**Four-axis gantry glaze sprayer for ceramic liquor bottles, with a four-position turntable**

**Who needs it**
- Small ceramics works that glaze liquor bottles by hand. The coat varies, and sprayers stand in the mist all day.

**Volume and cost**
- 20 machines a year, built to order
- Works cost: at most €30,000 each

**Bottles and spraying**
- Bottles 150 to 250 mm tall, 60 to 100 mm across, up to 1.5 kg each
- Coated all round; shoulders also sprayed from 30° above level
- Nozzle distance adjustable from 150 to 250 mm
- 400 bottles an hour, with 25 s of spraying per bottle
- Change of bottle height: one person, hand tools, 30 minutes

**Place**
- At most 2.2 m wide, 2.5 m deep, 2.4 m high and 600 kg
- Can be rolled across the works by hand, then stands firm
- Bottles are loaded at 800 to 1,100 mm above the floor

**Connections in the works**
- 220 V, 50 Hz, single phase, 16 A socket; 2.5 kW
- Compressed air at 5 bar
- Extraction duct, 315 mm, with the works' own fan

**Environment**
- Gritty, wet glaze mist; washed down with water every shift
- Glaze settles within minutes. A 10-minute pause must not block a nozzle.
- Overspray must be drawn away from the operators and kept off the works' floor

**Safety**
- Operators load and unload while the machine sprays
- Electrical equipment to IEC 60204-1; risks reduced to ISO 12100

---

**Four bottles at a time**

Spraying takes 25 s. I allow 2 s for the table's step and 3 s to start and stop the spin and the guns, so a cycle lasts 30 s. Three bottles at a station give 360 an hour, which misses 400. Four give 480. Each side of the table therefore carries four spindles at 150 mm pitch, which leaves 50 mm between the widest bottles. The 52 mm acetal caps they stand on are narrower than the smallest base.

The rear station sprays, and the side stations load and unload. The cap tops are 938 mm above the floor. The guns point rearward, away from the operators. The sprayed row stands 350 mm inside the hood's mouth, with a baffle 780 mm behind it and the filter and 315 mm duct behind that.

**A table that carries no wires**

Sixteen motors, or one for each row, would need slip rings in wet glaze. The cost aim rules them out. Round belts link each row's four spindles, and one gearmotor on the frame presses a rubber tyre against whichever row stands at the rear. A spring pulls the motor's swing arm with 55 N. I estimate 2 N m at the row, still to be tested. It works properly in one direction only, where the drag draws the tyre in.

The table turns on a slewing ring, through a 40:1 reducer and a 24:120 gear pair, 200:1 in all. Table and bottles are about 118 kg at a mean radius of 0.47 m, or 26 kg m². A 90° step in 2 s at 72°/s needs 1.7 rad/s², so 44 N m; the drive is rated at 100 N m.

A fixed column rises through the ring to a deck that roofs the table's bore. Four posts tie the deck's ends to the roof. They leave 619 mm for the 526 mm head.

**Holding bottles of different heights**

A free-turning cone sits in each bottle's mouth. Its rod floats 6 mm in a common bar, so each cone finds its own bottle. Two 25 mm air cylinders lift the bars at the side stations by 50 mm. A bar with its rods weighs about 2 kg, or 20 N, against 190 N.

For another bottle the rod frame, both cylinders and the table sensor move up by as much as 130 mm. That covers bottles from 130 to 290 mm.

**Where the fore-and-aft axis goes**

The head needs 600 mm of fore-and-aft travel: 200 mm for spraying distance, and the rest to bring it forward for cleaning. With this axis on the roof, the column would sweep a 600 mm longer opening, and the axis would also carry the column. I put it under the column's foot. The chain is then X on the roof (400 mm), Z (350 mm), Y (600 mm) and tilt (60° down, 30° up).

The price is length. The Y beam must fit inside the rod frame, whose inner faces are 888 mm apart. An in-line servo makes the beam at least 789 + 8 + 122 = 919 mm. Folded back above the beam and belted 1:1, it gives about 837 mm. With X at 0, the nearest point of the beam clears the turning frame by about 24 mm.

**One module, three lengths**

X, Z and Y share one section: a 100 × 68 mm aluminium channel with 6 mm walls, two 15 mm rails and a 16 mm ball screw of 10 mm lead. All three use the same end block and carriage, so 20 machines need 120 blocks and 60 carriages, each kind made to a single drawing. This serves the cost aim. In stainless steel the Y channel would weigh about 8.3 kg; in aluminium it weighs about 2.8 kg.

- **X:** 1.27 N m × 2π × 0.85 / 10 mm = 680 N. Moving about 50 kg at 2 m/s² takes 100 N plus friction.
- **Z:** a 3:1 reducer gives 1,900 N. About 42 kg hangs on it, or 410 N. This screw runs back under load, so the servo has a brake: 1.5 × 3 = 4.5 N m against 0.66 N m. A belt lies between brake and screw, and if it snaps, the column drops on whoever cleans the head. The screw itself needs a power-off brake, which is missed so far: its seat on the screw's end and its lead through the carriers have to be worked out.
- **Y:** 680 N for about 17 kg.
- **Tilt:** about 15 kg, 50 mm off the axis, needs 7.4 N m; the 20:1 drive gives 11 N m.
- **Gun swing:** one geared servo turns all four guns through chains, 20° each way. It gives 5 N m and needs under 1 N m.

The X guides work hardest with the head fully forward, at about 100 N m. Over rails 50 mm apart that is 2 kN, shared by two blocks. While spraying, the head hangs almost under the bridge and the moment is far smaller.

**Materials and processes for wash-down**

Frame, tray, table and hood are 304 stainless: sawn tube and laser-cut, folded sheet, TIG welded. Twenty a year pays for no press tools. Sheet bends keep an inside radius of one thickness. Most of the gantry's plates and blocks are 6061 aluminium, some of it anodised, laser cut or milled. Spindles and hold-down rods are turned from bright bar. A rubber strip closes each module's channel and parts only where the carriage passes.

Servos, reducers, guides, screws, slewing ring, guns, valves and switchgear are bought.

**Glaze, air and cables**

A peristaltic pump circulates glaze from a stirred 10-litre pot through the head's manifolds and back, also while the guns are shut. Motor cables and hoses share three cable carriers. Through the X and Z carriers the motor cables take the outer layer, at 61 mm radius; in the Y carrier the two thinner ones bend at 44 mm. That is 5.5 times their 8 mm, where the others are chosen for 6 times, so a cable rated for 44 mm must be found before release, or this carrier's radius enlarged. Glaze return and air main reach the tilting head in slack bows.

The motors' ratings add up to 2,870 W, but the 750 W table drive runs only while X, Y and Z stand still. That leaves about 2.1 kW at once.

**Assembly and service**

Weld the base, booth and hood. Fit the slewing ring and drives, then slide in the table, complete but for its front hold-downs. Fit the deck and posts, then X, Z, Y and the head. Lifters, hoses and switchgear follow. The index drive comes out downward with its pinion. Belts and tyre are reached through a 190 mm hand hole with a screwed lid.

**Check against the brief**

- **Works cost €30,000:** not costed. The shared module, the single spin motor and the plain sheet and tube work serve it.
- **Bottles:** met. Heights of 130 to 290 mm; 60 to 100 mm across fits caps and pitch; the drives are sized for sixteen bottles of 1.5 kg.
- **Coat all round:** to be tested. Most cones press with only about 2.8 N.
- **Shoulders from 30° above:** met. At 30°, with Z fully up, the nozzle stands 319 mm above the foot. The jet then reaches a shoulder at 319 − 75 = 244 mm from 150 mm away, and at 194 mm from 250 mm.
- **Nozzle distance:** met. With the guns level it is 80 to 280 mm on 60 mm bottles, 60 to 260 mm on 100 mm ones. The 30° position sets the barrels' length: at 115 mm the nearest would be about 180 mm on 60 mm bottles, so they are 160 mm long. That gives 180 − 45 = 135 mm to the bottle's side, which leaves 15 mm for the shoulder's slope. Tilted 60° upward, barrels of this length would reach into the hoses' bows, so the controller ends the tilt at 30° up, about 30 mm below them.
- **400 an hour:** 480 by calculation, to be timed.
- **Height change in 30 minutes:** to be tested. There are 14 levers and screws to loosen.
- **Size:** met without the guards: 1.95 m wide, 2.23 m deep from the table's swept corners to the duct collar, 2.11 m high. The front door must stand outside those corners, and the side curtains a stopping distance beyond them, so width and depth must be checked again with both in place.
- **Mass:** about 460 kg by estimate without the guards, to be weighed with them.
- **Rolling and standing:** six castors with levelling pads; the push is to be tested.
- **Loading height:** met, 938 mm.
- **Power:** 2.5 kW expected, to be measured. So is the current: 2,500 / 220 = 11.4 A of the socket's 16 A holds only at a power factor of 1, and the drives draw more.
- **Air at 5 bar:** the lifters are sized for it. The main loses an estimated 0.7 bar at 1,000 l/min, so spraying is to be tested.
- **Duct:** met, the collar suits 315 mm.
- **Wash-down:** to be tested, as is how long seals and bearings last in the gritty mist.
- **10-minute pause:** to be tested. Up to about 380 mm of 4 mm bore, or 5 cm³ of glaze, stands still between a manifold and its nozzle, and settles within minutes. During a pause the controller therefore tilts the guns 60° down and fires all four for 2 s every minute. The jets meet the bare table about 195 mm short of the widest bottles. The pump brings 2 × 15 = 30 cm³ in that time, against 4 × 5 = 20 cm³ to renew. How much of it leaves depends on the needles' setting, so the shots' length and interval are to be tested.
- **Overspray:** capture is to be tested, and with it what drifts out of the hood's mouth. Inside the hood, overspray is kept off the works' floor but for one slit, which is missed so far. The tray ends 525 mm short of the baffle, so a drained pan of 0.8 mm stainless sheet runs from under the tray's edge, beneath the baffle, to the hood's back. Two side floors close the 129 and 259 mm beside the tray and drain into the pan. All three are welded to the tray and the hood's walls, and grommets seal the three hoses that pass through the pan. Only along the 680 mm of the back's middle panel does the pan end 0.8 mm short, and water runs out there. Its rear edge must reach 0.8 mm further at that panel and be welded to it.
- **IEC 60204-1:** to be tested. A lockable isolator, an earthed cabinet door and an emergency stop are fitted.
- **ISO 12100:** missed. There is no guard door or light curtain, and the table's corners sweep 84 mm past the front posts. Guarding must be added before operators load during spraying: an interlocked front door, side light curtains that hold the table and lifters still, and screens that keep hands off the head. Their distances have to be worked out.

Other trade-offs: the controller keeps X within 10 mm of 0 while the head passes between the posts or the table turns. Between the posts it also holds the guns straight ahead, as a fully swung barrel would pass within 1 mm of them. Beside the side rows it keeps X within 120 mm: at full swing an outer barrel reaches 299 mm from the head's middle, and 440 − 299 − 120 leaves 21 mm to the widest bottles. The Z motor passes the roof's cross beam with 4 mm to spare, so that weldment needs checking on every machine.

The model that follows has neither the Z screw's brake, nor the guards, nor the pan's longer rear edge yet; all three must be added before release.

design.py (build123d, millimetres) builds the pieces and their assembly, and ends with product, the parts list, where each made piece names the folder of its shop programs. Its other words: bodies: what moves as one, the first standing still; joins: how the copies of a body hold; joints: a tree, each at 0 in the pose drawn; stops: copies that meet at the end of a range; couples: gears, screws, belts and cables; followers: pushed along until they touch; springs: their two ends; cables: drawn only; order: each copy with the way it comes from, and how far; show: about six seconds of the product at work; bends: pressed aside as the other moves; carries: the load of its use; yearly: how many are made in a year; spec: the ratings, loads, sizes and flows of such a product; drives: what moves each axis; tools: tool points with their payload; tolerances: datums, sizes and fits that matter, by piece. Part 1 of 7:

FILE: design.py
"""Four-axis glaze sprayer for liquor bottles, with a turntable of four positions."""
import math
from collections import namedtuple

from build123d import *


RIGHT, BACK, UP = Vector(1, 0, 0), Vector(0, 1, 0), Vector(0, 0, 1)
LEFT, FRONT, DOWN = -RIGHT, -BACK, -UP
CUT = Mode.SUBTRACT
ON_BASE = (Align.CENTER, Align.CENTER, Align.MIN)
ORIGIN = (0, 0, 0)

# ISO metric screws
PITCH = {3: 0.5, 4: 0.7, 5: 0.8, 6: 1, 8: 1.25, 10: 1.5, 12: 1.75, 22: 1.5}
TAP_DRILL = {3: 2.5, 4: 3.3, 5: 4.2, 6: 5, 8: 6.8, 10: 8.5, 12: 10.2, 22: 20.5}
CLEAR = {3: 3.4, 4: 4.5, 5: 5.5, 6: 6.6, 8: 9, 10: 11}
HEAD = {3: 5.5, 4: 7, 5: 8.5, 6: 10, 8: 13, 10: 16}
COUNTERBORE = {4: 7.5, 5: 9.5, 6: 11, 8: 14}
FINE_PITCH = {8: 1, 10: 1.25, 12: 1, 16: 1.5}
NUT_HOLE = {3: 5, 4: 6, 5: 7, 6: 9}  # blind rivet nuts
NUT_SHANK, NUT_LENGTH = {3: 3.5, 4: 4, 5: 4.5, 6: 5.5}, {3: 8, 4: 9, 5: 10.5, 6: 12.5}  # as set: the plain shank, and the whole nut
KEY = {10: (3, 6.4), 12: (4, 7.8), 14: (5, 9.3), 19: (6, 12.3), 22: (6, 13.8)}  # DIN 6885: width, and the keyway's floor from the axis
LEAD_IN, EDGE_BREAK, SEAT_PRESS, JOURNAL_PRESS = 0.5, 0.2, 0.02, 0.01  # pressed bearing seats N6, journals k5

# Base
BASE_TUBE, TUBE_WALL, WELD_GAP = 50, 2, 0.2
CASTOR_H, PAD_T, PAD_W = 96, 12, 64
SILL_Z = CASTOR_H + PAD_T
BEARER_X = 170
PANEL_T, PANEL_Z, PANEL_H, PANEL_EDGE = 0.8, 423, 604, 12
DOOR_X, DOOR_W, SIDE_PANEL_W = -316, 804, 1180
CABINET_W, CABINET_D, CABINET_T, CABINET_RIM = 600, 188, 1.5, 14
LOOM_HOLE, LOOM_Z = 42, 640
TANK_X, TANK_Y, TANK_FOOT, TANK_PORT_R, TANK_PORT_Z, TANK_SHELF_T = -445, -370, 135, 80, 335, 2

# Booth
TUBE, POST_X, FRONT_Y, REAR_Y = 80, 720, -590, 660
TRAY_Z, TRAY_T, TRAY_W, TRAY_D, TRAY_LIP = 740, 1.5, 1560, 1490, 26
ROOF_Z = 1540
RUNNER_X, RUNNER_W = 332, 40
INNER_POST, INNER_Y, POST_SLEEVE, POST_STEPS, POST_CAP_T, POST_LAP = 30, 180, 45, (1158, 1415), 3, 15
SLIM_POST, SLIM_X, SLIM_Y = 25, 323, -110
SHOE_T, SHOE_Y, SHOE_SCREW_Y = 5, (-228, -72), (-218, -140, -82)
DECK_Z, DECK_T, DECK_W, DECK_Y, DECK_NOSE = 842, 5, 720, (-235, -65), 75
BASE_TOP = TRAY_Z - TRAY_T
MID_Y = (FRONT_Y + REAR_Y) / 2
FACE_Y = FRONT_Y - TUBE / 2
ROOF_TOP = ROOF_Z + TUBE
HATCH_AT, HATCH_D, HATCH_H, HATCH_HOLE, HATCH_PCD = (364, 364), 230, 15, 190, 208
DRAIN_AT, SPIGOT_D, SPIGOT_L = (TANK_X, REAR_Y - 100), 50.8, 25

# Hood
HOOD_X, HOOD_W, HOOD_FRONT, HOOD_REAR, HOOD_T = 65, 1950, 140, 1360, 0.8
HOOD_TOP, HOOD_BAND, HOOD_FLANGE, HOOD_LAP = 2080, 210, 25, 15
HOOD_LIP, HOOD_STEPS = 65, ((640, 30), (820, 20))  # the left side: its front flange, and where and how far it steps in
HOOD_LEFT, HOOD_RIGHT, HOOD_INSET = HOOD_X - HOOD_W / 2, HOOD_X + HOOD_W / 2, sum(step for _, step in HOOD_STEPS)
BACK_X, BACK_W, BACK_MIDDLE_W = HOOD_X + HOOD_INSET / 2, HOOD_W - HOOD_INSET - 2 * HOOD_T, 680
WING_W = (BACK_W - BACK_MIDDLE_W) / 2
BAFFLE_Y, BAFFLE_Z, BAFFLE_H, BAFFLE_FLANGE = 1270, 1040, 620, 30
EDGE_SLOT, EDGE_SLOT_PITCH, EDGE_SLOT_INSET = (22, 12), 70, 55
SLIT_Z, SLIT, SLIT_PITCH = 1272, (440, 5), 455
PAN_FRONT, PAN_H, PAN_DRAIN_AT, FLOOR_LAP = 710, 20, (TANK_X, 1000), 20
PAN_TOP = BASE_TOP - PAN_H + HOOD_T
SUCTION_HOLE, RETURN_HOLE, STIRRER_HOLE = 15, 11, 9  # each 3 wider than its hose, for a grommet
PAN_HOSES = {SUCTION_HOLE: (POST_X, 780), RETURN_HOLE: (POST_X + 15, 795), STIRRER_HOLE: (-POST_X, 780)}
DUCT_D, DUCT_L = 315, 60  # spiral duct DN 315
PLENUM_W, PLENUM_H, PLENUM_D, FILTER_W, FILTER_T = 660, 600, 100, 620, 20
FILTER_FACE = (FILTER_W - 40, PLENUM_H - 60)
STAY, STAY_WALL, STAY_Z, BACKING_W, BACKING_T = 25, 1.5, 1600, 80, 2

# Operator's controls
BOX_W, BOX_H, BOX_D, BOX_T, BOX_Z = 255, 218, 80, 1.5, 1361
SCREEN_W, SCREEN_H, DISPLAY_W, DISPLAY_H, BEZEL_T = 205, 155, 168, 126, 7
SCREEN_CUTOUT = (180, 132)
BUTTON_Z, BUTTON_PITCH, BUTTON_PLATE_T = 1259, 50, 2
BUTTON_HOLE = 22.5  # IEC 60947-5-1 panel hole
BUTTON_WINDOW, CONTACT_W, CONTACT_H, CONTACT_DEPTH = 46, 30, 36, 45
SCREEN_LEAD_X, SCREEN_LEAD_Z, LEAD_HOLE = -75, 1160, 12
LAMP_AT = (672, -490)
TABLE_SENSOR_X, LIFT_VALVE_X, AIR_UNIT_X, LAMP_GASKET_T = 500, 385, -630, 1.5
AIR_INLET = (-420, HOOD_FRONT - 2 * HOOD_T, 1990)
PLUG_AT = (880, -200, 26)

# Turntable
TABLE_Z, TABLE_T, TABLE_W, TABLE_R, TABLE_EDGE, SKIRT_T = 830, 4, 1080, 120, 64, 2
TABLE_UNDER = TABLE_Z - TABLE_T
RIB_FROM, RIB_L, RIB_W, RIB_H = 140, 398, 40, 20
ROW_R, SPINDLE_PITCH = 490, 150
ROW_X = [SPINDLE_PITCH * (k - 1.5) for k in range(4)]
CAP_D, CAP_H, CAP_TOP, CAP_STUD = 52, 24, 938, 16
STEM_D, SPINDLE_D = 14, 12
HOUSING_H, HOUSING_FLANGE, HOUSING_PITCH, HOUSING_SEAT, HOUSING_BEARING_W = 24, 6, 48, 28.03, 8  # 6001 bearings in F7 seats
PULLEY_H, PULLEY_D, GROOVE_D, CORD_D, GROOVE_Z, PULLEY_HUB = 35, 38, 30, 6, (13, 21), 26
WHEEL_D, TYRE_CORD, TYRE_SQUEEZE, TYRE_Z = 80, 10, 1.5, 796.5
PULLEY_Z = TABLE_UNDER - HOUSING_H - PULLEY_H
SET_SCREW_Z, SLINGER_Z, SLINGER_H, SLINGER_SCREW_Z = 4, TABLE_Z + 1.5, 13, 9
UPSTAND_D, UPSTAND_WALL, UPSTAND_H = 22, 1.5, 5

# Index and spin drives
DRIVE_PLATE_EDGE, DRIVE_PLATE_T, DRIVE_PLATE_PITCH, SPLASH_D, SPLASH_H = 15, 10, 220, 520, 55
RING_Z = TRAY_Z + DRIVE_PLATE_T
RING_H, RING_STEP, RING_RACE, RING_INNER_PCD, RING_OUTER_PCD = 35, 5, 230, 196, 258
RING_HEAD_DEPTH, NIPPLE_AT, NIPPLE_HOLE = 14, (100, 0, 0), 20
ADAPTER_W, ADAPTER_D, ADAPTER_T, ADAPTER_PITCH, ADAPTER_SLIDE = 160, 100, 8, (132, 60), 4
GEAR_MODULE, RING_TEETH, PINION_TEETH, GEAR_W, BACKLASH = 2.5, 120, 24, 25, 0.12
PINION_Y = GEAR_MODULE * (RING_TEETH + PINION_TEETH) / 2
PINION_BORE, PINION_HUB, PINION_H, PINION_SCREW_Z = 22, 42, 38, 32
KEY_W, KEY_TOP = KEY[PINION_BORE]
HUB_H = TABLE_UNDER - RING_Z - RING_STEP - RING_H
CENTRE_D, CENTRE_WALL, CENTRE_PCD, CENTRE_FLANGE_T = 114.3, 3, 60, 8
SPIN_PLATE_T, SPIN_PCD, SPIN_SHAFT, SPIN_WHEEL_Z, SPIN_HUB, SPIN_SCREW_Z = 8, 104, 15, 746, 34, 24
DRIVEN_SPINDLE = Vector(-ROW_X[1], ROW_R, 0)  # the spray station is the rear row, inside the hood
SPIN_AT = DRIVEN_SPINDLE - DRIVEN_SPINDLE.normalized() * (WHEEL_D - TYRE_SQUEEZE)
SPIN_LEVER, SPIN_STOP_LEVER, SPIN_STOP_D, SPIN_STOP_HOLE, SPIN_SWING = 90, 57, 12, 16, (-3, 1)
SPIN_PLATE_Y, SPIN_PLATE_W, SPIN_PLATE_TOP, SPIN_ARM_Z = 325, 60, BASE_TOP - BASE_TUBE, 729
SPRING_WIRE, SPRING_D, SPRING_COILS, SPRING_FREE, SPRING_FITTED, ANCHOR_D = 1.8, 16, 18, 59, 90, 6  # pulls with 55 N
SPRING_Z = (SPIN_PLATE_TOP + SPIN_ARM_Z) / 2
SPIN_PIVOT = SPIN_AT + LEFT * SPIN_LEVER
SPIN_STOP = SPIN_PIVOT + Vector(-SPIN_STOP_LEVER, 1, 0)
ANCHORS = [SPIN_PIVOT - Vector(SPIN_LEVER, y, 0) for y in (0, SPRING_FITTED + ANCHOR_D)]

# Rod frame and hold-downs
# For another bottle the rod frame, both lifters and the table sensor are all raised by SETTING, 0 to 130.
# At 0 the stations take bottles 130 to 160 tall, at 130 bottles 260 to 290 tall.
SETTING = 0
UPRIGHT_R, UPRIGHT_D, UPRIGHT_TOP, FOOT_FLOOR = 455, 20, 1390, 5
CROSS_Z, CROSS_D, CROSS_GAP, CROSS_END = 1235 + SETTING, 14, 17, 14
CLAMP_H, CORNER_OUT, CORNER_IN, CORNER_SCREW = 42, 20, 32, 23
COLLAR_D, COLLAR_H = 32, 45
GUIDE_X = [*ROW_X, 0]
BUSH_Z, BUSH_D, LIFT_BAR_Z, LIFT_T, LIFT_POST_H = 1192 + SETTING, 16, 1272 + SETTING, 6, 20
HOLD_D, CUP_TOP, CUP_H, STUD_L, STEM_FOOT = 10, 1094 + SETTING, 40, 15, 1100 + SETTING
NECK_D, ROD_FLOAT, KNOB_STUD, CONE_TIP, CONE_H = 7, 6, 11, 2.5, 20
CONE_JOURNAL, CONE_SEAT, CONE_SEAT_BAND = 6 + JOURNAL_PRESS / 2, 19 - SEAT_PRESS, (-0.004, 0.009)  # 626 bearing with C3 clearance: k5 and N6; the cone hangs by this fit
LIFT, LIFT_STROKE, LIFT_PLATE = 50, 60, (64, 54)
LIFT_PLATE_Z = LIFT_BAR_Z + LIFT_T + LIFT_POST_H
CLIP_D, CLIP_W, CLIP_Z = 15.2, 1.1, CROSS_Z - CLAMP_H / 2 - 1.3  # DIN 471 groove
MOUNT_W, MOUNT_D, MOUNT_H, MOUNT_FLOOR, MOUNT_SLOT, HOOK_D, HOOK_T, HOOK_H = 56, 50, 44, 12, 40, 40, 6, 12
LIFTER_Z, SENSOR_Z, SENSOR_TAB_T, SENSOR_SCREW_Z = 1511 + SETTING, 1538 + SETTING, 3, 12
TRACK_W, TRACK_T, TRACK_L, TRACK_PITCH, TRACK_LIP, TRACK_SEAT, TRACK_HOLES = 60, 20, 160, 40, 1.8, 10, (26, 56, 86)  # T-slot profile 20 x 60, slot 6
TRACK_SCREW_PITCH = TRACK_HOLES[1] - TRACK_HOLES[0]
CYLINDER_L, ROD_THREAD, PORT_REACH = 69.5 + LIFT_STROKE, 22, 28  # ISO 6432, bore 25
CYLINDER_PORTS, ROD_TIP = (-12, 12 - CYLINDER_L), -CYLINDER_L - 28 - ROD_THREAD

# Linear modules: x along the travel, y across, z up from the back of the channel
MODULE_W, MODULE_H, MODULE_WALL, END_T = 100, 68, 6, 20
RAIL_Y, RAIL_Z, RAIL_W, RAIL_H, RAIL_PITCH, RAIL_SEAT, LANE_W = 25, 5.5, 15, 12.5, 60, 7.2, 20  # EG15 rail, M4 at 60
BLOCK_X, BLOCK_H, BLOCK_PITCH = (-15, 40), 24, 26
CARRIAGE_L, CARRIAGE_W, CARRIAGE_TOP, CARRIAGE_SEAT, EAR_PITCH, EAR_W, EAR_H = 120, 86, 80, 59.5, (108, 74), 12, 14
SCREW_Z, SCREW_D, SCREW_LEAD, JOURNAL_D, STUB_D, NUT_FLANGE, NUT_PCD, NUT_SEAT = 46, 16, 10, 12, 10, 10, 38, 28.5
NUT_RECESS, NUT_RECESS_W = 3.5, 49  # the ball nut's flange is let into the carriage, clear of the buffers' stroke
SEAT_D, THRUST_W, FLOAT_W, FLOAT_BALL_D, FLOAT_DEPTH = 32, 15.9, 10, 6, 15.7
SHIM_BORE, SHIM_T = 22, 0.8  # DIN 988 shims, chosen so that the thrust bearing stands 0 to 0.05 proud and the motor plate clamps it
SEAT_DEPTH = THRUST_W + SHIM_T
SCREW_KEY_X, SCREW_KEY_Z, SCREW_KEY_L = 3.2, 23, 14  # DIN 6885 key 3 x 3
BUFFER_L, MIDDLE_BUFFER_L, SHORT_BUFFER_L, BUFFER_PITCH, BUFFER_Z, OVERRUN, HOME_AT = 20, 15, 10, 66, 41, 2, (-60, 45)
PLATE_T, CASE_H, LOW_CASE_H, Z_SKIRT_H, CASE_T, STRIP_T, STRIP_W, SPACER_OFF = 12, 40, 26, 70, 1.5, 2, 60, 33
SEAL_T, SEAL_SLIT = 1, 0.2
BELT_PULLEY_D, BELT_PULLEY_TEETH, BELT_W, BELT_T, BELT_X, BELT_HUB = 37.1, 24, 15, 2, 24, 28  # HTD 5M
HUB_SCREW_Z, SOCKET_H, SOCKET_Z, PULLEY_FACE, BELT_SLIDE = 15, 12, 14, 8, 3
SIDE_CENTRES, BACK_CENTRES = 105, 80
SERVO_W, SERVO_PCD, SERVO_PILOT, SERVO_SHAFT, SERVO_FLANGE = 60, 70, 50, 14, 8  # 60 mm servo face
SERVO_L, BRAKE_SERVO_L, TILT_SERVO_L, TABLE_SERVO_L = 122, 170, 112, 175
Z_REDUCER_L, TILT_REDUCER_L, TABLE_REDUCER_L = 120, 85, 145
X_RANGE, Z_RANGE, Y_RANGE, TILT_RANGE, SWING_RANGE = (-200, 200), (-50, 300), (0, 600), (-30, 60), (-20, 20)  # tilted further up, the barrels would meet the hoses' bows
SPRAY_Y = 500  # the nozzles stand 160 off the widest bottles here, 260 at Y 400 and 60 at Y 600; at Y 0 the head is at the front, for setting and cleaning
Z_RATIO, TILT_RATIO, TABLE_RATIO = 3, 20, 40

# Gantry
COLUMN_Y, X_CARRIAGE_X, X_AXIS_Z, Z_CARRIAGE_Z, Y_CARRIAGE_Y = -92, 20, 1680, 1619, -314
SADDLE_Y, SADDLE_W, COLUMN_PLATE_PITCH = COLUMN_Y + CARRIAGE_TOP + PLATE_T, 138, (118, 80)
BRIDGE_Y = SADDLE_Y + PLATE_T + CARRIAGE_TOP
BRIDGE_L, BRIDGE_H, BRIDGE_W, BRIDGE_WALL = 2 * RUNNER_X + RUNNER_W, 100, 60, 4
BRIDGE_TOP = ROOF_TOP + BRIDGE_H
SOLE_NOSE_W, SOLE_REAR, SOLE_PITCH, SOLE_SCREW_Y = 88, 26, 72, (-380, -250, -5, 15)
KNEE_T, KNEE_H, KNEE_SEAT, KNEE_PITCH, KNEE_SCREW_Z = 25, 50, 7, 20, 36
RAM_W, RAM_Z, RAM_T, RAM_GROOVES, RAM_GROOVE = 76, (4, 74), 8, (-35, -12, 0, 12, 35), (6, 2.5)
CHAIN_W, CHAIN_H, CHAIN_PITCH, CHAIN_FOOT, CHEEK_T, ARM_T = 56, 32, 25, 2.5, 3, 6
RUN_W = CHAIN_W - 2 * CHEEK_T - 1
X_CHAIN_R, X_CHAIN_BEND, X_CHAIN_END, X_CHAIN_RUN, MAST_X, MAST_W = 55, -160, -50, (-270, 30), -30, 40
X_CHAIN_Y = BRIDGE_Y + BRIDGE_W / 2 + 3
Y_CHAIN_R, Y_CHAIN_BEND, Y_CHAIN_X, Y_CHAIN_Z, Y_CHAIN_TAIL, Y_CHAIN_EAR, SHELF_L, SHELF_H = 50, Y_CARRIAGE_Y, 80, 1105, 25, 88, 28, 26
Y_CHAIN_RUN = (Y_CHAIN_BEND - 10, Y_CHAIN_BEND + Y_RANGE[1] + 10)
Y_CHAIN_TOP = Y_CHAIN_Z + 2 * Y_CHAIN_R + CHAIN_H + 1
BRACKET_T, BRACKET_H = 2, 64
BRACKET_WEB, BRACKET_SCREW_Z, BRACKET_PITCH = 30, 20, 44
Z_CHAIN_R, Z_CHAIN_BEND, Z_CHAIN_X, Z_CHAIN_END, Z_CHAIN_RUN = 55, 1365, -Y_CHAIN_X, 1405, (1445, 1612)
HANGER_X, HANGER_Z, HANGER_W, HANGER_T = Y_CHAIN_X, 1398, CHAIN_W, 6
DROP_X, DROP_Y, BRIDGE_RIB_T = 8, 215, 6
PUMP_X, PUMP_Y, PUMP_Z, PUMP_PLATE_T, PUMP_PORT = 235, 280, 1860, 20, 50

# Tilt unit and head
TILT_Y, TILT_Z, TILT_JOURNAL, TILT_BEARING_W, TILT_SEAT_D = -333, 1050, 15, 9, 32.03  # 6002 bearing in an F7 seat
FORK_R, FORK_LUG, FORK_ROOT, TILT_PLATE_X, TILT_PLATE_H, TILT_SCREW_Z = 20, 6, 24, 49, 64, (1029, 1046, 1063)
BAR_Y, BAR_W, BAR_TOP, BAR_UNDER, BAR_STEP, BAR_LEG = -364, 480, 1085, 1021, (92, 1071), 88
HEAD_T, HEAD_Z, HEAD_W, HEAD_NOSE, HEAD_TONGUE, SWING_Y = 10, 954, 526, 34, (110, 36), -344
GUN_Y, GUN_Z, GUN_W, GUN_H, GUN_D, GUN_PIN_D, GUN_BUSH_D = -404, 995, 76, 52, 36, 12, 20
BARREL_D, BARREL_L, BARREL_THREAD, AIR_CAP_D, AIR_CAP_L = 18, 160, 8, 24, 15
VALVE_X, REGULATOR_X, MANIFOLD_X, AIR_MANIFOLD_H, MANIFOLD_H = 166, 133, 180, 18, 14
SPROCKET_D, SPROCKET_TEETH, SPROCKET_H, SPROCKET_ROWS = 40, 20, 23.8, (11.5, 19.5)
SPROCKET_Z, GUN_BUSH_TOP, SWING_L, SWING_SOCKET_Z, NOZZLE_Z = 929, 976, 160, 64, 13
GUN_PORT_Y, GUN_PORT_Z, ELBOW_Z, ELBOW_REACH = (-12, 0, 12), 48, 5, 12  # air, glaze, pilot
MANIFOLD_PORTS, GLAZE_PORTS, AIR_PORTS, SUPPLY_PORT_Z, SWING_FLAT = (-24, 6), (-10, 15), (-26, -11, 5, 23), 30, 5
GUN_JOURNAL, GUN_BUSH_BORE, GUN_SHOULDER, GUN_STUD, SPROCKET_PIN_D, SPROCKET_PIN_Z = 11.95, 12.1, 2, 31, 3, 5
GUN_NUT_H = 15  # DIN 6330 M10: it stands out of the notch in the gun, where a spanner takes it
TENSIONER_D, TENSIONER_H, TENSIONER_THROW = 20, 18, 4
HEAD_TOP = HEAD_Z + HEAD_T

# Cabinet
DRIVE_Z, DRIVE_PITCH, DRIVE_H, DIN_Z, BOARD_Z, BOARD_W, BOARD_H, BOARD_T, BOARD_RISE = 500, 60, 160, 335, 222, 140, 70, 1.6, 10
CABINET_X = POST_X - BASE_TUBE / 2 - CABINET_W / 2
CABINET_H = BASE_TOP - SILL_Z - 2 * BASE_TUBE
CABINET_Z = (BASE_TOP + SILL_Z) / 2
CABINET_BACK = FRONT_Y - BASE_TUBE / 2 - CABINET_RIM + CABINET_D
GASKET_W, GASKET_T, GASKET_SQUEEZE, DOOR_LAP, DOOR_FLANGE = 8, 5, 1.5, 6, 16
DOOR_INSIDE = CABINET_BACK - CABINET_D - GASKET_T + GASKET_SQUEEZE
MOUNTING_Y = CABINET_BACK - CABINET_T
DIN_UNIT_H, EARTH_AT = 90, Vector(146, MOUNTING_Y, 245)
ISOLATOR_D, ISOLATOR_SHAFT = 75, 6
FAN_AT, FAN_W, FAN_T, FAN_PITCH = Vector(250, MOUNTING_Y, 210), 80, 25, 71.5
VENT_AT = Vector(480, MOUNTING_Y, LOOM_Z)
MAINS_GLAND = (170, CABINET_BACK, BOARD_Z)
BOARD_PLUG_X, BOARD_PLUG_Y = [-42, *range(-27, 52, 13)], 26
DRIVE_X = [150 + DRIVE_PITCH * k for k in range(8)]
DIN_X = {"Terminal row": 170, "Isolator": 235, "Breaker": 280, "Mains filter": 330, "Contactor": 385, "Safety relay": 426, "Power supply": 468, "Motion controller": 570}


# ---------------------------------------------------------------- places and patterns

def at(point, way, x=None):
    """The place at a point whose z axis runs along way."""
    return Plane(origin=point, z_dir=way, x_dir=x).location


def each(points, way):
    return [at(p, way) for p in points]


def grid(xs, ys, zs):
    return [(x, y, z) for x in xs for y in ys for z in zs]


def both(pitch, middle=0):
    return (middle - pitch / 2, middle + pitch / 2)


def bolt_circle(d, count=4, plane=Plane.XY):
    turns = [math.radians(360 * (k + 0.5) / count) for k in range(count)]
    return [plane.from_local_coords((d / 2 * math.cos(a), d / 2 * math.sin(a), 0)) for a in turns]


def shifted(points, shift):
    return [Vector(p) + Vector(shift) for p in points]


def seen_from(place, points):
    return [(place.inverse() * Pos(p)).position for p in points]


def mirrored(half):
    """A whole outline from the corners of its right half."""
    return [*half, *[(-x, y) for x, y in reversed(half)]]


def level(z, x=0, y=0):
    return Plane((x, y, z))


def upright_face(x, y, z):
    return Plane((x, y, z), x_dir=BACK, z_dir=RIGHT)


Module = namedtuple("Module", "name carriage idle drive length motor home")


def module(name, carriage, travel, motor, home=FRONT, buffers=(BUFFER_L, BUFFER_L)):
    """A linear module's places, from its carriage's place and the carriage's travel along the channel."""
    reach = CARRIAGE_L / 2 + OVERRUN + END_T
    low, high = travel[0] - reach - buffers[0], travel[1] + reach + buffers[1]
    return Module(name, carriage, carriage * Pos(low, 0, 0), carriage * Pos(high, 0, 0), high - low, motor, home)


SIDE_MOTOR, BACK_MOTOR = (SIDE_CENTRES, SCREW_Z), (0, SCREW_Z - BACK_CENTRES)
MX = module("X", at((X_CARRIAGE_X, BRIDGE_Y, X_AXIS_Z), FRONT, RIGHT), X_RANGE, SIDE_MOTOR)
MZ = module("Z", at((0, COLUMN_Y, Z_CARRIAGE_Z), BACK, UP), (-Z_RANGE[1], -Z_RANGE[0]), BACK_MOTOR, BACK, (MIDDLE_BUFFER_L, SHORT_BUFFER_L))
FOOT_Z = round(MZ.idle.position.Z)
SOLE_Z = FOOT_Z - PLATE_T
MY = module("Y", at((0, Y_CARRIAGE_Y, SOLE_Z), DOWN, BACK), Y_RANGE, BACK_MOTOR, BACK, (MIDDLE_BUFFER_L, SHORT_BUFFER_L))  # both its ends stay 25 inside the turning rod frame
MODULES = (MX, MZ, MY)
END_MIDDLE = (MODULE_WALL + MODULE_H) / 2
Y_FRONT, Y_REAR = round(MY.idle.position.Y), round(MY.drive.position.Y)
Z_CHAIN_Y = Y_REAR - ARM_T
Z_RUN_Y = Z_CHAIN_Y - 2 * Z_CHAIN_R - CHAIN_H - 1
FORK_X, FORK_TOP, BAR_END = (EAR_PITCH[1] + PLATE_T) / 2, SOLE_Z - CARRIAGE_TOP - TILT_Z, TILT_PLATE_X + PLATE_T
X_CHAIN_TOP = BRIDGE_TOP + 2 * X_CHAIN_R + CHAIN_H + 1
MAST_TOP = X_CHAIN_TOP - CHAIN_H - ARM_T

END_PITCH = (48, 46)
END_HOLES = grid([0], both(END_PITCH[0]), both(END_PITCH[1], END_MIDDLE))
END_SIDE_Z = both(42, END_MIDDLE)
STRIP_HOLES = grid([-END_T / 2], both(24), [MODULE_H])
EAR_HOLES = grid(both(EAR_PITCH[0]), both(EAR_PITCH[1]), [CARRIAGE_TOP])
BUFFER_HOLES = grid([-END_T], both(BUFFER_PITCH), [BUFFER_Z])
BLOCKS = [(x, y, RAIL_Z) for y in both(2 * RAIL_Y) for x in BLOCK_X]
BLOCK_HOLES = [(x, side, CARRIAGE_TOP) for x, y, _ in BLOCKS for side in both(BLOCK_PITCH, y)]
NUT_PATTERN = [(RIGHT * (NUT_PCD / 2)).rotate(Axis.Z, turn) for turn in (0, 45, 135, 180, 225, 315)]  # DIN 69051-5, hole pattern 1
NUT_FACE = Vector(NUT_RECESS - CARRIAGE_L / 2, 0, SCREW_Z)
NUT_HOLES = [NUT_FACE + Vector(0, p.X, p.Y) for p in NUT_PATTERN[:4]]
BRIDGE_HOLES = grid((-220, 20, 260), [BRIDGE_Y], both(22, X_AXIS_Z))
HANGER_ARM_HOLES = grid([40], [COLUMN_Y], both(30, HANGER_Z))
HANGER_HOLES = grid(both(40, HANGER_X), [COLUMN_Y], [HANGER_Z - 10])
TIE_HOLES = grid((HANGER_X, *both(34, HANGER_X)), [COLUMN_Y], [HANGER_Z - 47]) + grid(both(17, HANGER_X), [COLUMN_Y], [HANGER_Z - 72])
Y_CHAIN_TOP_HOLES = grid(both(36, Y_CHAIN_X), [COLUMN_Y], [Y_CHAIN_Z + 2 * Y_CHAIN_R + Y_CHAIN_EAR])
Y_RUN_HOLES = grid(both(30, Y_CHAIN_X), [Y_CHAIN_RUN[1] - CHAIN_PITCH / 2], [Y_CHAIN_TOP])
BRACKET_HOLES = grid([MODULE_W / 2], both(BRACKET_PITCH, COLUMN_Y + END_MIDDLE), [Y_CHAIN_TOP + BRACKET_SCREW_Z])
Y_CHAIN_TAIL_HOLES = grid(both(30, Y_CHAIN_X), [Y_CHAIN_BEND + Y_CHAIN_TAIL - CHAIN_PITCH / 2], [Y_CHAIN_Z])
SHELF_Y = Y_CHAIN_BEND + SHELF_L / 2
SHELF_HOLES = grid([FORK_X], both(14, SHELF_Y), [Y_CHAIN_Z + 17])
X_CHAIN_HOLES = grid([X_CHAIN_END - CHAIN_PITCH / 2], both(16, X_CHAIN_Y), [0])
X_RUN_HOLES = grid([X_CHAIN_RUN[1] - CHAIN_PITCH / 2], both(20, X_CHAIN_Y), [BRIDGE_TOP])
MAST_HOLES = grid(both(22, MAST_X), [SADDLE_Y + PLATE_T / 2], [MAST_TOP])
Z_CHAIN_HOLES = grid(both(30, Z_CHAIN_X), [Z_CHAIN_Y], [Z_CHAIN_END - CHAIN_PITCH / 2])
OUTRIGGER_Z = Z_CHAIN_RUN[1] - CHAIN_PITCH / 2
Z_RUN_HOLES = grid(both(30, Z_CHAIN_X), [Z_RUN_Y], [OUTRIGGER_Z])
OUTRIGGER_HOLES = grid(both(24), [SADDLE_Y], [OUTRIGGER_Z])
STANCHION_HOLES = grid([9 - MODULE_W / 2], [Z_CHAIN_Y], both(40, SOLE_Z + 44))
COLUMN_PLATE_HOLES = grid(both(COLUMN_PLATE_PITCH[0]), [SADDLE_Y], both(COLUMN_PLATE_PITCH[1], X_AXIS_Z))
SOLE_HOLES = grid(both(SOLE_PITCH), SOLE_SCREW_Y, [FOOT_Z])
KNEE_FOOT_HOLES = grid(both(SOLE_PITCH), [COLUMN_Y - KNEE_T / 2], [FOOT_Z])
KNEE_BACK_HOLES = grid(both(KNEE_PITCH), [COLUMN_Y], [FOOT_Z + KNEE_SCREW_Z])
PUMP_FEET = grid([PUMP_X + PUMP_PLATE_T / 2], both(22, X_CHAIN_Y), [BRIDGE_TOP])
BAR_END_HOLES = grid([TILT_PLATE_X], [BAR_Y - HEAD_T / 2], TILT_SCREW_Z)
HEAD_EDGE_HOLES = grid([x for leg in both(2 * SPINDLE_PITCH) for x in (leg, *both(BAR_LEG - 20, leg))], [BAR_Y], [HEAD_Z + HEAD_T / 2])
VALVE_HOLES = grid((*both(2 * VALVE_X), *both(2 * REGULATOR_X)), both(24, GUN_Y), [HEAD_Z])
EXHAUST_PORTS, THROTTLE_PORTS, OVERRIDES, OUTLET_PORTS = [grid(both(18), [-20], [z]) for z in (16, 33, 48, 62)]
COIL_SOCKET, GAUGE_PORT, REGULATOR_OUTLETS = (0, -19, 86), (0, -18, 26), grid(both(18), [-13], [46])
SWING_CENTRES = math.hypot(SPINDLE_PITCH / 2, SWING_Y - GUN_Y)
SPROCKET_AT = [*[Vector(x, GUN_Y) for x in ROW_X], Vector(0, SWING_Y)]
CHAIN_SPANS = [(SPROCKET_AT[a], SPROCKET_AT[b]) for a, b in ((1, 4), (4, 2), (0, 1), (2, 3))]
TENSIONERS = [at((a + b) / 2, UP, b - a) * Pos(0, (TENSIONER_D - SPROCKET_D) / 2, HEAD_Z - TENSIONER_H) for a, b in CHAIN_SPANS]
TENSIONER_HOLES = [(place * Pos(0, -TENSIONER_THROW, TENSIONER_H)).position for place in TENSIONERS]
MANIFOLD_HOLES = [(x, BAR_Y - HEAD_T / 2, BAR_TOP) for middle in both(2 * MANIFOLD_X) for x in both(76, middle)]
BUTTON_PLATE_HOLES = grid(both(58), [0], both(118))
SCREEN_HOLES = grid(both(SCREEN_W - 12), both(SCREEN_H - 12), [0])
DOOR_HOLES = grid(both(DOOR_W - 120), [0], both(PANEL_H - 2 * PANEL_EDGE))
DOOR_POSTS = grid(both(400, CABINET_X), [MOUNTING_Y], both(496, CABINET_Z))
SIDE_PANEL_HOLES = grid([0], (-500, 0, 500), both(PANEL_H - 2 * PANEL_EDGE))
DRIVE_HOLES = grid(DRIVE_X, [MOUNTING_Y], both(DRIVE_H + 14, DRIVE_Z))
DIN_HOLES = grid(both(540, CABINET_X), [MOUNTING_Y], [DIN_Z])
BOARD_HOLES = grid(both(BOARD_W - 10), both(BOARD_H - 10), [0])
BOARD_POSTS = [(CABINET_X + x, MOUNTING_Y, BOARD_Z + y) for x, y, _ in BOARD_HOLES]
GLANDS = grid((*DRIVE_X[:2], LAMP_AT[0]), [CABINET_BACK], [LOOM_Z])
DRIVE_PLATE_HOLES = grid(both(2 * BEARER_X), both(DRIVE_PLATE_PITCH), [0])
ADAPTER_HOLES = grid(both(ADAPTER_PITCH[0]), both(ADAPTER_PITCH[1], PINION_Y), [0])
SPIN_PLATE_HOLES = grid(both(2 * BEARER_X), both(36, SPIN_PLATE_Y), [0])
HATCH_HOLES = bolt_circle(HATCH_PCD, 6, level(0, *HATCH_AT))
FAN_HOLES, VENT_HOLES = [grid(both(FAN_PITCH, middle.X), [MOUNTING_Y], both(FAN_PITCH, middle.Z)) for middle in (FAN_AT, VENT_AT)]
DOOR_SCREW_X = [DOOR_X + x for x, _, _ in DOOR_HOLES[::2]]
PANEL_SCREW_Y = [y for _, y, _ in SIDE_PANEL_HOLES[::2]]
VALVE_SCREW_X = both(44, LIFT_VALVE_X)
STAY_X, STAY_Y = both(HOOD_W - 2 * HOOD_T - STAY, HOOD_X), HOOD_FRONT + HOOD_T + STAY / 2


# ---------------------------------------------------------------- features

def block(xs, ys, zs, mode=Mode.ADD):
    with Locations((sum(xs) / 2, sum(ys) / 2, sum(zs) / 2)):
        Box(xs[1] - xs[0], ys[1] - ys[0], zs[1] - zs[0], mode=mode)


def boss(d, points, way, length, mode=Mode.ADD):
    with Locations(*each(points, way)):
        Cylinder(d / 2, length, align=ON_BASE, mode=mode)


def bore(d, points, way, depth):
    boss(d, points, way, depth, CUT)


def sink(d, small, points, way):
    """A 90 degree countersink."""
    with Locations(*each(points, way)):
        Cone(d / 2, small / 2, (d - small) / 2, align=ON_BASE, mode=CUT)


def seat(d, points, way, depth):
    """A fitting bore with its lead-in."""
    bore(d, points, way, depth)
    sink(d + 2 * LEAD_IN, d, points, way)


def blind_tap(d, points, way, depth):
    core, drilled = TAP_DRILL[d], depth + 2 * PITCH[d]
    bore(d, points, way, depth)
    bore(core, points, way, drilled)
    with Locations(*each(shifted(points, way * drilled), way)):
        Cone(core / 2, 0, 0.3 * core, align=ON_BASE, mode=CUT)


def counterbored(d, points, way, depth, head_depth):
    bore(CLEAR[d], points, way, depth)
    bore(COUNTERBORE[d], points, way, head_depth)


def slot(width, slide, along, points, way, depth):
    with BuildSketch(*[Plane(p, x_dir=along, z_dir=way) for p in points]) as outline:
        SlotCenterToCenter(slide, width)
    extrude(outline.sketch, depth, dir=way, mode=CUT)


def sliding(d, along, points, way, depth, head_depth):
    """Counterbored slots: the plate slides along them to tension its belt."""
    slot(CLEAR[d], BELT_SLIDE, along, points, way, depth)
    slot(COUNTERBORE[d], BELT_SLIDE, along, points, way, head_depth)


def keyway(d, zs):
    block((0, KEY[d][1]), both(KEY[d][0]), zs, CUT)


def fitted_key(d, zs):
    block((0, KEY[d][1] - 0.3), both(KEY[d][0] - 0.02), zs)


def countersunk(d, points, way, depth):
    bore(CLEAR[d], points, way, depth)
    sink(2.24 * d, CLEAR[d], points, way)  # ISO 10642 head


def turned(*profile):
    """A revolve about z of a closed profile of (diameter, z)."""
    with BuildSketch(Plane.XZ) as section:
        Polygon(*[(d / 2, z) for d, z in profile], align=None)
    revolve(section.sketch, Axis.Z)


def prism(plane, corners, depth, radius=0, mode=Mode.ADD):
    with BuildSketch(plane) as outline:
        Polygon(*corners, align=None)
        if radius:
            fillet(outline.vertices(), radius)
    extrude(outline.sketch, depth, dir=plane.z_dir, mode=mode)


def slab(plane, us, vs, depth, radius=0, mode=Mode.ADD):
    prism(plane, [(us[0], vs[0]), (us[1], vs[0]), (us[1], vs[1]), (us[0], vs[1])], depth, radius, mode)


def hexagon(flats, z, height, mode=Mode.ADD):
    with BuildSketch(level(z)) as outline:
        RegularPolygon(flats / 2, 6, major_radius=False)
    extrude(outline.sketch, height, mode=mode)


def box_tube(plane, w, h, wall, length):
    """Box section about the plane's normal, half of its length to each side."""
    with BuildSketch(plane) as section:
        RectangleRounded(w, h, wall + 1)
        RectangleRounded(w - 2 * wall, h - 2 * wall, 1, mode=CUT)
    extrude(section.sketch, length / 2, both=True)


def channel_section(plane, w, h, wall, length):
    with BuildSketch(plane) as section:
        Rectangle(w, h, align=(Align.CENTER, Align.MIN))
        with Locations((0, wall)):
            Rectangle(w - 2 * wall, h, align=(Align.CENTER, Align.MIN), mode=CUT)
    extrude(section.sketch, length)


def folded_pan(length, width, t, height, sides=(RIGHT, BACK, LEFT, FRONT)):
    """Sheet on z = 0 with flanges folded up at an inside radius of one thickness; sizes are outside."""
    def edge(side, size):
        return size / 2 - 2 * t * (side in sides)
    xs, ys = (-edge(LEFT, length), edge(RIGHT, length)), (-edge(FRONT, width), edge(BACK, width))
    block(xs, ys, (0, t))
    for side in sides:
        root = Vector(xs[side.X > 0], sum(ys) / 2, 0) if side.X else Vector(sum(xs) / 2, ys[side.Y > 0], 0)
        span = ys[1] - ys[0] if side.X else xs[1] - xs[0]
        with BuildSketch(Plane(root, x_dir=side, z_dir=side.cross(UP))) as section:
            with Locations((0, 2 * t)):
                Circle(2 * t)
                Circle(t, mode=CUT)
                Rectangle(2 * t, 2 * t, align=(Align.MIN, Align.MAX), mode=Mode.INTERSECT)
            with Locations((t, 2 * t)):
                Rectangle(t, height - 2 * t, align=(Align.MIN, Align.MIN))
        extrude(section.sketch, span / 2, both=True)


def deburred(blank, t, rim_only=False, openings=False):
    """A sheet too large to tumble, with the cut edges of its outline broken, and of its openings where a hand meets them; of a pan with welded corners, those of its rim."""
    with BuildPart() as sheet:
        add(blank)
        cut = ShapeList(face for face in sheet.faces() if face.area < t * face.outer_wire().length / 2 and any(math.isclose(edge.length, t) for edge in face.edges()))
        outline = {edge for skin in sheet.faces() - cut for edge in (skin if openings else skin.outer_wire()).edges()}
        chamfer([edge for face in (cut.group_by(Axis.Z)[-1] if rim_only else cut) for edge in face.edges() if edge in outline], EDGE_BREAK)
    return sheet.part


def spur_teeth(teeth, turn):
    """The outline of a 20 degree involute gear, with a tooth's middle at the angle turn."""
    pitch_r, pressure = GEAR_MODULE * teeth / 2, math.radians(20)
    base_r, root_r, tip_r = pitch_r * math.cos(pressure), pitch_r - 1.25 * GEAR_MODULE, pitch_r + GEAR_MODULE

    def half_angle(r):
        roll = math.acos(min(base_r / r, 1))
        return (math.pi * GEAR_MODULE / 2 - BACKLASH) / (2 * pitch_r) + math.tan(pressure) - pressure - math.tan(roll) + roll

    start = max(base_r, root_r)
    radii = [start + (tip_r - start) * k / 4 for k in range(5)]
    edges = []
    for k in range(teeth):
        middle, step = math.radians(turn) + 2 * math.pi * k / teeth, 2 * math.pi / teeth

        def flank(r, side, centre=middle):
            return Vector(r * math.cos(centre + side * half_angle(r)), r * math.sin(centre + side * half_angle(r)))

        edges += [Edge.make_spline([flank(r, side) for r in radii]) for side in (-1, 1)]
        edges += [Edge.make_line(flank(tip_r, -1), flank(tip_r, 1)), Edge.make_line(flank(root_r, 1), flank(root_r, -1, middle + step))]
        edges += [Edge.make_line(flank(root_r, side), flank(start, side)) for side in (-1, 1) if start > root_r]
    return Face(Wire(edges))


# ---------------------------------------------------------------- base

def make_leg():
    with BuildPart() as leg:
        box_tube(level(CABINET_Z), BASE_TUBE, BASE_TUBE, TUBE_WALL, BASE_TOP - SILL_Z)
    return leg.part


def make_loom_leg():
    with BuildPart() as leg:
        add(make_leg())
        bore(LOOM_HOLE, [(-BASE_TUBE / 2, 0, LOOM_Z)], RIGHT, TUBE_WALL)
    return leg.part


def make_rear_rail():
    with BuildPart() as rail:
        box_tube(Plane.YZ, BASE_TUBE, BASE_TUBE, TUBE_WALL, 2 * POST_X - BASE_TUBE)
    return rail.part


def make_front_rail():
    with BuildPart() as rail:
        add(make_rear_rail())
        bore(NUT_HOLE[4], grid(DOOR_SCREW_X, [-BASE_TUBE / 2], [0]), BACK, TUBE_WALL)
    return rail.part


def make_bearer():
    with BuildPart() as bearer:
        box_tube(Plane.ZX, BASE_TUBE, BASE_TUBE, TUBE_WALL, REAR_Y - FRONT_Y - BASE_TUBE)
    return bearer.part


def make_drive_bearer():
    with BuildPart() as bearer:
        box_tube(Plane.ZX.offset(MID_Y), BASE_TUBE, BASE_TUBE, TUBE_WALL, REAR_Y - FRONT_Y - BASE_TUBE)
        bore(NUT_HOLE[6], grid([0], both(DRIVE_PLATE_PITCH), [BASE_TUBE / 2]), DOWN, TUBE_WALL)
        bore(NUT_HOLE[6], [(0, y, -BASE_TUBE / 2) for _, y, _ in SPIN_PLATE_HOLES[:2]], UP, TUBE_WALL)
    return bearer.part


def make_side_rail():
    with BuildPart() as rail:
        add(make_bearer())
        bore(NUT_HOLE[4], grid([BASE_TUBE / 2], PANEL_SCREW_Y, [0]), LEFT, TUBE_WALL)
    return rail.part


def hood_sill(inset):
    with BuildPart() as sill:
        box_tube(Plane.YZ.offset(HOOD_X + inset / 2), BASE_TUBE, BASE_TUBE, TUBE_WALL, HOOD_W - inset - 2 * HOOD_T)
    return sill.part


def make_hood_sill():
    return hood_sill(HOOD_STEPS[0][1])


def make_rear_hood_sill():
    return hood_sill(HOOD_INSET)


SILL_Y = (REAR_Y + BASE_TUBE, HOOD_REAR - HOOD_FLANGE - BASE_TUBE / 2 - 5)


def make_sill_link():
    with BuildPart() as link:
        box_tube(Plane.ZX, BASE_TUBE, BASE_TUBE, TUBE_WALL, SILL_Y[1] - SILL_Y[0] - BASE_TUBE)
    return link.part


def make_castor_pad():
    with BuildPart() as pad:
        with BuildSketch():
            RectangleRounded(PAD_W, PAD_W, 5)
        extrude(amount=PAD_T)
        bore(12, [ORIGIN], UP, PAD_T)
    return pad.part


def make_door_blank():  # lifts off, in front of the pot
    with BuildPart() as door:
        with BuildSketch(Plane.XZ):
            RectangleRounded(DOOR_W, PANEL_H, 4)
        extrude(amount=PANEL_T)
        bore(CLEAR[5], DOOR_HOLES, FRONT, PANEL_T)
        with BuildSketch(Plane.XZ):
            with GridLocations(120, 420, 3, 2), GridLocations(0, 14, 1, 3):
                SlotOverall(100, 5)
        extrude(amount=PANEL_T, mode=CUT)
    return door.part


def make_door():
    return deburred(make_door_blank(), PANEL_T, openings=True)


def make_side_panel_blank():
    with BuildPart() as panel:
        with BuildSketch(Plane.YZ):
            RectangleRounded(SIDE_PANEL_W, PANEL_H, 4)
        extrude(amount=PANEL_T)
        bore(CLEAR[5], SIDE_PANEL_HOLES, RIGHT, PANEL_T)
    return panel.part


def make_side_panel():
    return deburred(make_side_panel_blank(), PANEL_T)


def make_tank_shelf():  # the heads of four screws are pegs, which the pot lifts off
    with BuildPart() as shelf:
        folded_pan(POST_X - BEARER_X, 2 * TANK_FOOT + 60, TANK_SHELF_T, 25, (FRONT, BACK))
        bore(NUT_HOLE[5], bolt_circle(2 * TANK_FOOT), UP, TANK_SHELF_T)
    return shelf.part


def make_cabinet():
    def on_back(points):
        return [(x - CABINET_X, z - CABINET_Z, 0) for x, _, z in points]
    with BuildPart() as cabinet:
        folded_pan(CABINET_W, CABINET_H, CABINET_T, CABINET_D)  # its corners are welded tight
        bore(NUT_HOLE[3], on_back(BOARD_POSTS), UP, CABINET_T)
        bore(NUT_HOLE[4], on_back(DRIVE_HOLES + DIN_HOLES), UP, CABINET_T)
        bore(NUT_HOLE[6], on_back(DOOR_POSTS), UP, CABINET_T)
        bore(CLEAR[4], on_back([EARTH_AT, *FAN_HOLES, *VENT_HOLES]), UP, CABINET_T)
        bore(16.5, on_back([MAINS_GLAND, *GLANDS]), UP, CABINET_T)
        with BuildSketch():
            with Locations(*on_back([FAN_AT, VENT_AT])), GridLocations(0, 10, 1, 6):
                SlotOverall(60, 7)
        extrude(amount=CABINET_T, mode=CUT)
        bore(LOOM_HOLE, [(CABINET_W / 2, LOOM_Z - CABINET_Z, CABINET_BACK - FRONT_Y)], LEFT, CABINET_T)
    return cabinet.part


CABINET_DOOR = at((CABINET_X, DOOR_INSIDE - CABINET_T, CABINET_Z), BACK, RIGHT)
CABINET_DOOR_HOLES = [(x, DOOR_INSIDE - CABINET_T, z) for x, _, z in DOOR_POSTS]
HANDLE_AT, DOOR_EARTH_AT = (DIN_X["Isolator"], DOOR_INSIDE - CABINET_T, DIN_Z), (EARTH_AT.X, DOOR_INSIDE, EARTH_AT.Z)


def make_cabinet_door():  # laps over the cabinet's rim; the isolator's handle holds it shut while the mains is on
    with BuildPart() as door:
        folded_pan(CABINET_W + 2 * DOOR_LAP, CABINET_H + 2 * DOOR_LAP, CABINET_T, DOOR_FLANGE)
        bore(CLEAR[6], seen_from(CABINET_DOOR, CABINET_DOOR_HOLES), UP, CABINET_T)
        bore(BUTTON_HOLE, seen_from(CABINET_DOOR, [HANDLE_AT]), UP, CABINET_T)
        bore(CLEAR[4], seen_from(CABINET_DOOR, [DOOR_EARTH_AT]), DOWN, CABINET_T)
    return door.part


def make_valve_board():
    with BuildPart() as board:
        with BuildSketch():
            Rectangle(BOARD_W, BOARD_H)
        extrude(amount=BOARD_T)
        bore(3.2, BOARD_HOLES, UP, BOARD_T)
    return board.part


# ---------------------------------------------------------------- booth

def make_tray_blank():
    with BuildPart() as tray:
        folded_pan(TRAY_W, TRAY_D, TRAY_T, TRAY_LIP)  # its corners are welded watertight
        bore(100, [ORIGIN], UP, TRAY_T)
        bore(10, DRIVE_PLATE_HOLES, UP, TRAY_T)
        slab(Plane.XY, both(ADAPTER_W + 6), both(ADAPTER_D + ADAPTER_SLIDE + 6, PINION_Y), TRAY_T, 3, CUT)
        bore(NIPPLE_HOLE, [NIPPLE_AT], UP, TRAY_T)
        bore(SPIGOT_D + WELD_GAP, [SPIN_AT], UP, TRAY_T)
        bore(LOOM_HOLE + 4, [(POST_X, FRONT_Y, 0)], UP, TRAY_T)
        bore(BUTTON_HOLE, [(*LAMP_AT, 0)], UP, TRAY_T)
        bore(32, [(*DRAIN_AT, 0)], UP, TRAY_T)  # drain
        bore(HATCH_HOLE, [(*HATCH_AT, 0)], UP, TRAY_T)  # hand hole under a corner of the table, for its belts and the spin tyre
        bore(NUT_HOLE[4], HATCH_HOLES, UP, TRAY_T)
    return tray.part


def make_tray():
    return deburred(make_tray_blank(), TRAY_T, rim_only=True)


def make_hatch_lid():  # a fixed guard under the hand hole: it comes off only with a key
    with BuildPart() as lid:
        with BuildSketch():
            Circle(HATCH_D / 2)
        extrude(amount=TRAY_T)
        bore(CLEAR[5], bolt_circle(HATCH_PCD, 6), UP, TRAY_T)
    return lid.part


def make_post():
    with BuildPart() as post:
        box_tube(level((TRAY_Z + ROOF_TOP) / 2), TUBE, TUBE, TUBE_WALL, ROOF_TOP - TRAY_Z)
        split(bisect_by=Plane((0, 0, ROOF_Z + TUBE / 2), z_dir=(1, 0, -1)))
    return post.part


def make_control_post():
    with BuildPart() as post:
        add(make_post())
        bore(BUTTON_WINDOW, grid([0], [-TUBE / 2], both(BUTTON_PITCH, BUTTON_Z)), BACK, TUBE_WALL)  # each passes a wired contact block
        bore(NUT_HOLE[4], shifted(BUTTON_PLATE_HOLES, (0, -TUBE / 2, BUTTON_Z)), BACK, TUBE_WALL)
        bore(LEAD_HOLE, [(TUBE / 2, 0, SCREEN_LEAD_Z)], LEFT, TUBE_WALL)
    return post.part

def make_rear_beam():
    with BuildPart() as beam:
        box_tube(Plane.YZ, TUBE, TUBE, TUBE_WALL, 2 * POST_X + TUBE)
        for side in (-1, 1):
            split(bisect_by=Plane((side * POST_X, 0, 0), z_dir=(-side, 0, 1)))
    return beam.part


def make_front_beam():
    with BuildPart() as beam:
        add(make_rear_beam())
        bore(LOOM_HOLE, [(POST_X, 0, TUBE / 2)], DOWN, TUBE_WALL)
    return beam.part


def make_side_beam():
    with BuildPart() as beam:
        box_tube(Plane.ZX, TUBE, TUBE, TUBE_WALL, REAR_Y - FRONT_Y - TUBE)
    return beam.part


def make_runner():
    with BuildPart() as runner:
        box_tube(Plane.ZX.offset(MID_Y), TUBE, RUNNER_W, TUBE_WALL, REAR_Y - FRONT_Y - TUBE)
        bore(NUT_HOLE[5], grid([0], SHOE_SCREW_Y, [-TUBE / 2]), UP, TUBE_WALL)
    return runner.part


def make_cross_beam():
    with BuildPart() as beam:
        box_tube(Plane.YZ, RUNNER_W, TUBE, TUBE_WALL, 2 * RUNNER_X - RUNNER_W)
    return beam.part


BAY = (RUNNER_X + RUNNER_W / 2, POST_X - TUBE / 2)


def bay_tube():
    box_tube(Plane.YZ.offset(sum(BAY) / 2), RUNNER_W, TUBE, TUBE_WALL, BAY[1] - BAY[0])


def make_bay_beam():
    with BuildPart() as beam:
        bay_tube()
        bore(NUT_HOLE[4], grid(both(60, -AIR_UNIT_X), [0], [TUBE / 2]), DOWN, TUBE_WALL)
    return beam.part


def make_sensor_beam():
    with BuildPart() as beam:
        bay_tube()
        bore(NUT_HOLE[4], grid(VALVE_SCREW_X, [0], [-TUBE / 2]), UP, TUBE_WALL)
        bore(NUT_HOLE[5], grid([TABLE_SENSOR_X], [RUNNER_W / 2], both(TRACK_SCREW_PITCH)), FRONT, TUBE_WALL)
    return beam.part


def make_lifter_beam():
    with BuildPart() as beam:
        bay_tube()
        bore(NUT_HOLE[5], grid([UPRIGHT_R], [-RUNNER_W / 2], both(TRACK_SCREW_PITCH)), BACK, TUBE_WALL)
    return beam.part


def post_length(size, low, high):
    with BuildPart() as post:
        box_tube(level((low + high) / 2), size, size, TUBE_WALL, high - low)
    return post.part


def make_inner_post():
    return post_length(INNER_POST, POST_STEPS[0] - POST_LAP, POST_STEPS[1] + POST_LAP)


def make_post_base():
    return post_length(POST_SLEEVE, DECK_Z + DECK_T + SHOE_T, POST_STEPS[0] - POST_CAP_T)


def make_post_sleeve():
    return post_length(POST_SLEEVE, POST_STEPS[1] + POST_CAP_T, ROOF_Z - SHOE_T)


def make_slim_post():
    return post_length(SLIM_POST, DECK_Z + DECK_T + SHOE_T, ROOF_Z - SHOE_T)


def make_post_cap():  # closes a wide length round the inner post
    with BuildPart() as cap:
        with BuildSketch():
            RectangleRounded(POST_SLEEVE, POST_SLEEVE, TUBE_WALL + 1)
            RectangleRounded(INNER_POST + 2 * WELD_GAP, INNER_POST + 2 * WELD_GAP, TUBE_WALL + 1, mode=CUT)
        extrude(amount=POST_CAP_T)
    return cap.part


def make_post_shoe():
    with BuildPart() as shoe:
        slab(Plane.XY, both(POST_SLEEVE), SHOE_Y, SHOE_T, 4)
        bore(CLEAR[6], grid([0], SHOE_SCREW_Y, [0]), UP, SHOE_T)
    return shoe.part


def make_deck():
    half = [(DECK_W / 2, DECK_Y[0]), (DECK_W / 2, DECK_Y[1]), (2 * DECK_NOSE, DECK_NOSE), (DECK_NOSE, 2 * DECK_NOSE)]  # its tapered rear roofs the table's bore
    with BuildPart() as deck:
        prism(Plane.XY, mirrored(half), DECK_T, 10)
        bore(5, grid(both(2 * RUNNER_X), SHOE_SCREW_Y, [0]), UP, DECK_T)
    return deck.part


def make_centre_column():
    with BuildPart() as column:
        with BuildSketch():
            Circle(CENTRE_D / 2)
            Circle(CENTRE_D / 2 - CENTRE_WALL, mode=CUT)
        extrude(amount=DECK_Z - RING_Z - CENTRE_FLANGE_T)
    return column.part


def make_centre_flange():
    with BuildPart() as flange:
        with BuildSketch():
            Circle(65)
        extrude(amount=CENTRE_FLANGE_T)
        bore(8, bolt_circle(CENTRE_PCD), UP, CENTRE_FLANGE_T)
    return flange.part


BRIDGE = at((0, BRIDGE_Y, ROOF_TOP + BRIDGE_H / 2), BACK, RIGHT)


def make_bridge():
    with BuildPart() as bridge:
        channel_section(Plane.YZ.offset(-BRIDGE_L / 2), BRIDGE_H, BRIDGE_W, BRIDGE_WALL, BRIDGE_L)
        bore(CLEAR[6], seen_from(BRIDGE, BRIDGE_HOLES), UP, BRIDGE_WALL)
        bore(CLEAR[6], seen_from(BRIDGE, PUMP_FEET), BACK, BRIDGE_WALL)
        bore(4, seen_from(BRIDGE, X_RUN_HOLES), BACK, BRIDGE_WALL)
    return bridge.part


def make_bridge_rib():  # takes the gantry's moment down into the runner
    with BuildPart() as rib:
        slab(Plane.YZ.offset(-BRIDGE_RIB_T / 2), both(BRIDGE_H - 2 * BRIDGE_WALL - 0.6), (BRIDGE_WALL, BRIDGE_W), BRIDGE_RIB_T, 5)
    return rib.part


HOOD_H = HOOD_TOP - HOOD_T - SILL_Z
HOOD_MID_Z = SILL_Z + HOOD_H / 2


def make_hood_side_blank():
    with BuildPart() as wall:
        folded_pan(HOOD_H, HOOD_REAR - HOOD_FRONT, HOOD_T, HOOD_FLANGE, (FRONT,))
    return wall.part


def make_hood_side():
    return deburred(make_hood_side_blank(), HOOD_T)


LEFT_SPANS = list(zip((HOOD_FRONT, *[y for y, _ in HOOD_STEPS]), (*[y + HOOD_T for y, _ in HOOD_STEPS], HOOD_REAR)))


def make_left_hood_side_blank():
    front, rear = LEFT_SPANS[0]
    with BuildPart() as wall:
        folded_pan(HOOD_H, rear - front, HOOD_T, HOOD_LIP, (FRONT,))
        block((-HOOD_H / 2, HOOD_BAND - HOOD_H / 2), both(rear - front), (HOOD_FLANGE, HOOD_LIP), CUT)  # clears the lintel
    return wall.part


def make_left_hood_side():
    return deburred(make_left_hood_side_blank(), HOOD_T)


def hood_step(k):
    """The fold at its front stands on the panel before it."""
    front, rear = LEFT_SPANS[k + 1]
    with BuildPart() as wall:
        folded_pan(HOOD_H, rear - front, HOOD_T, HOOD_STEPS[k][1], (FRONT,))
    return wall.part


def make_middle_hood_step():
    return deburred(hood_step(0), HOOD_T)


def make_rear_hood_step():
    return deburred(hood_step(1), HOOD_T)
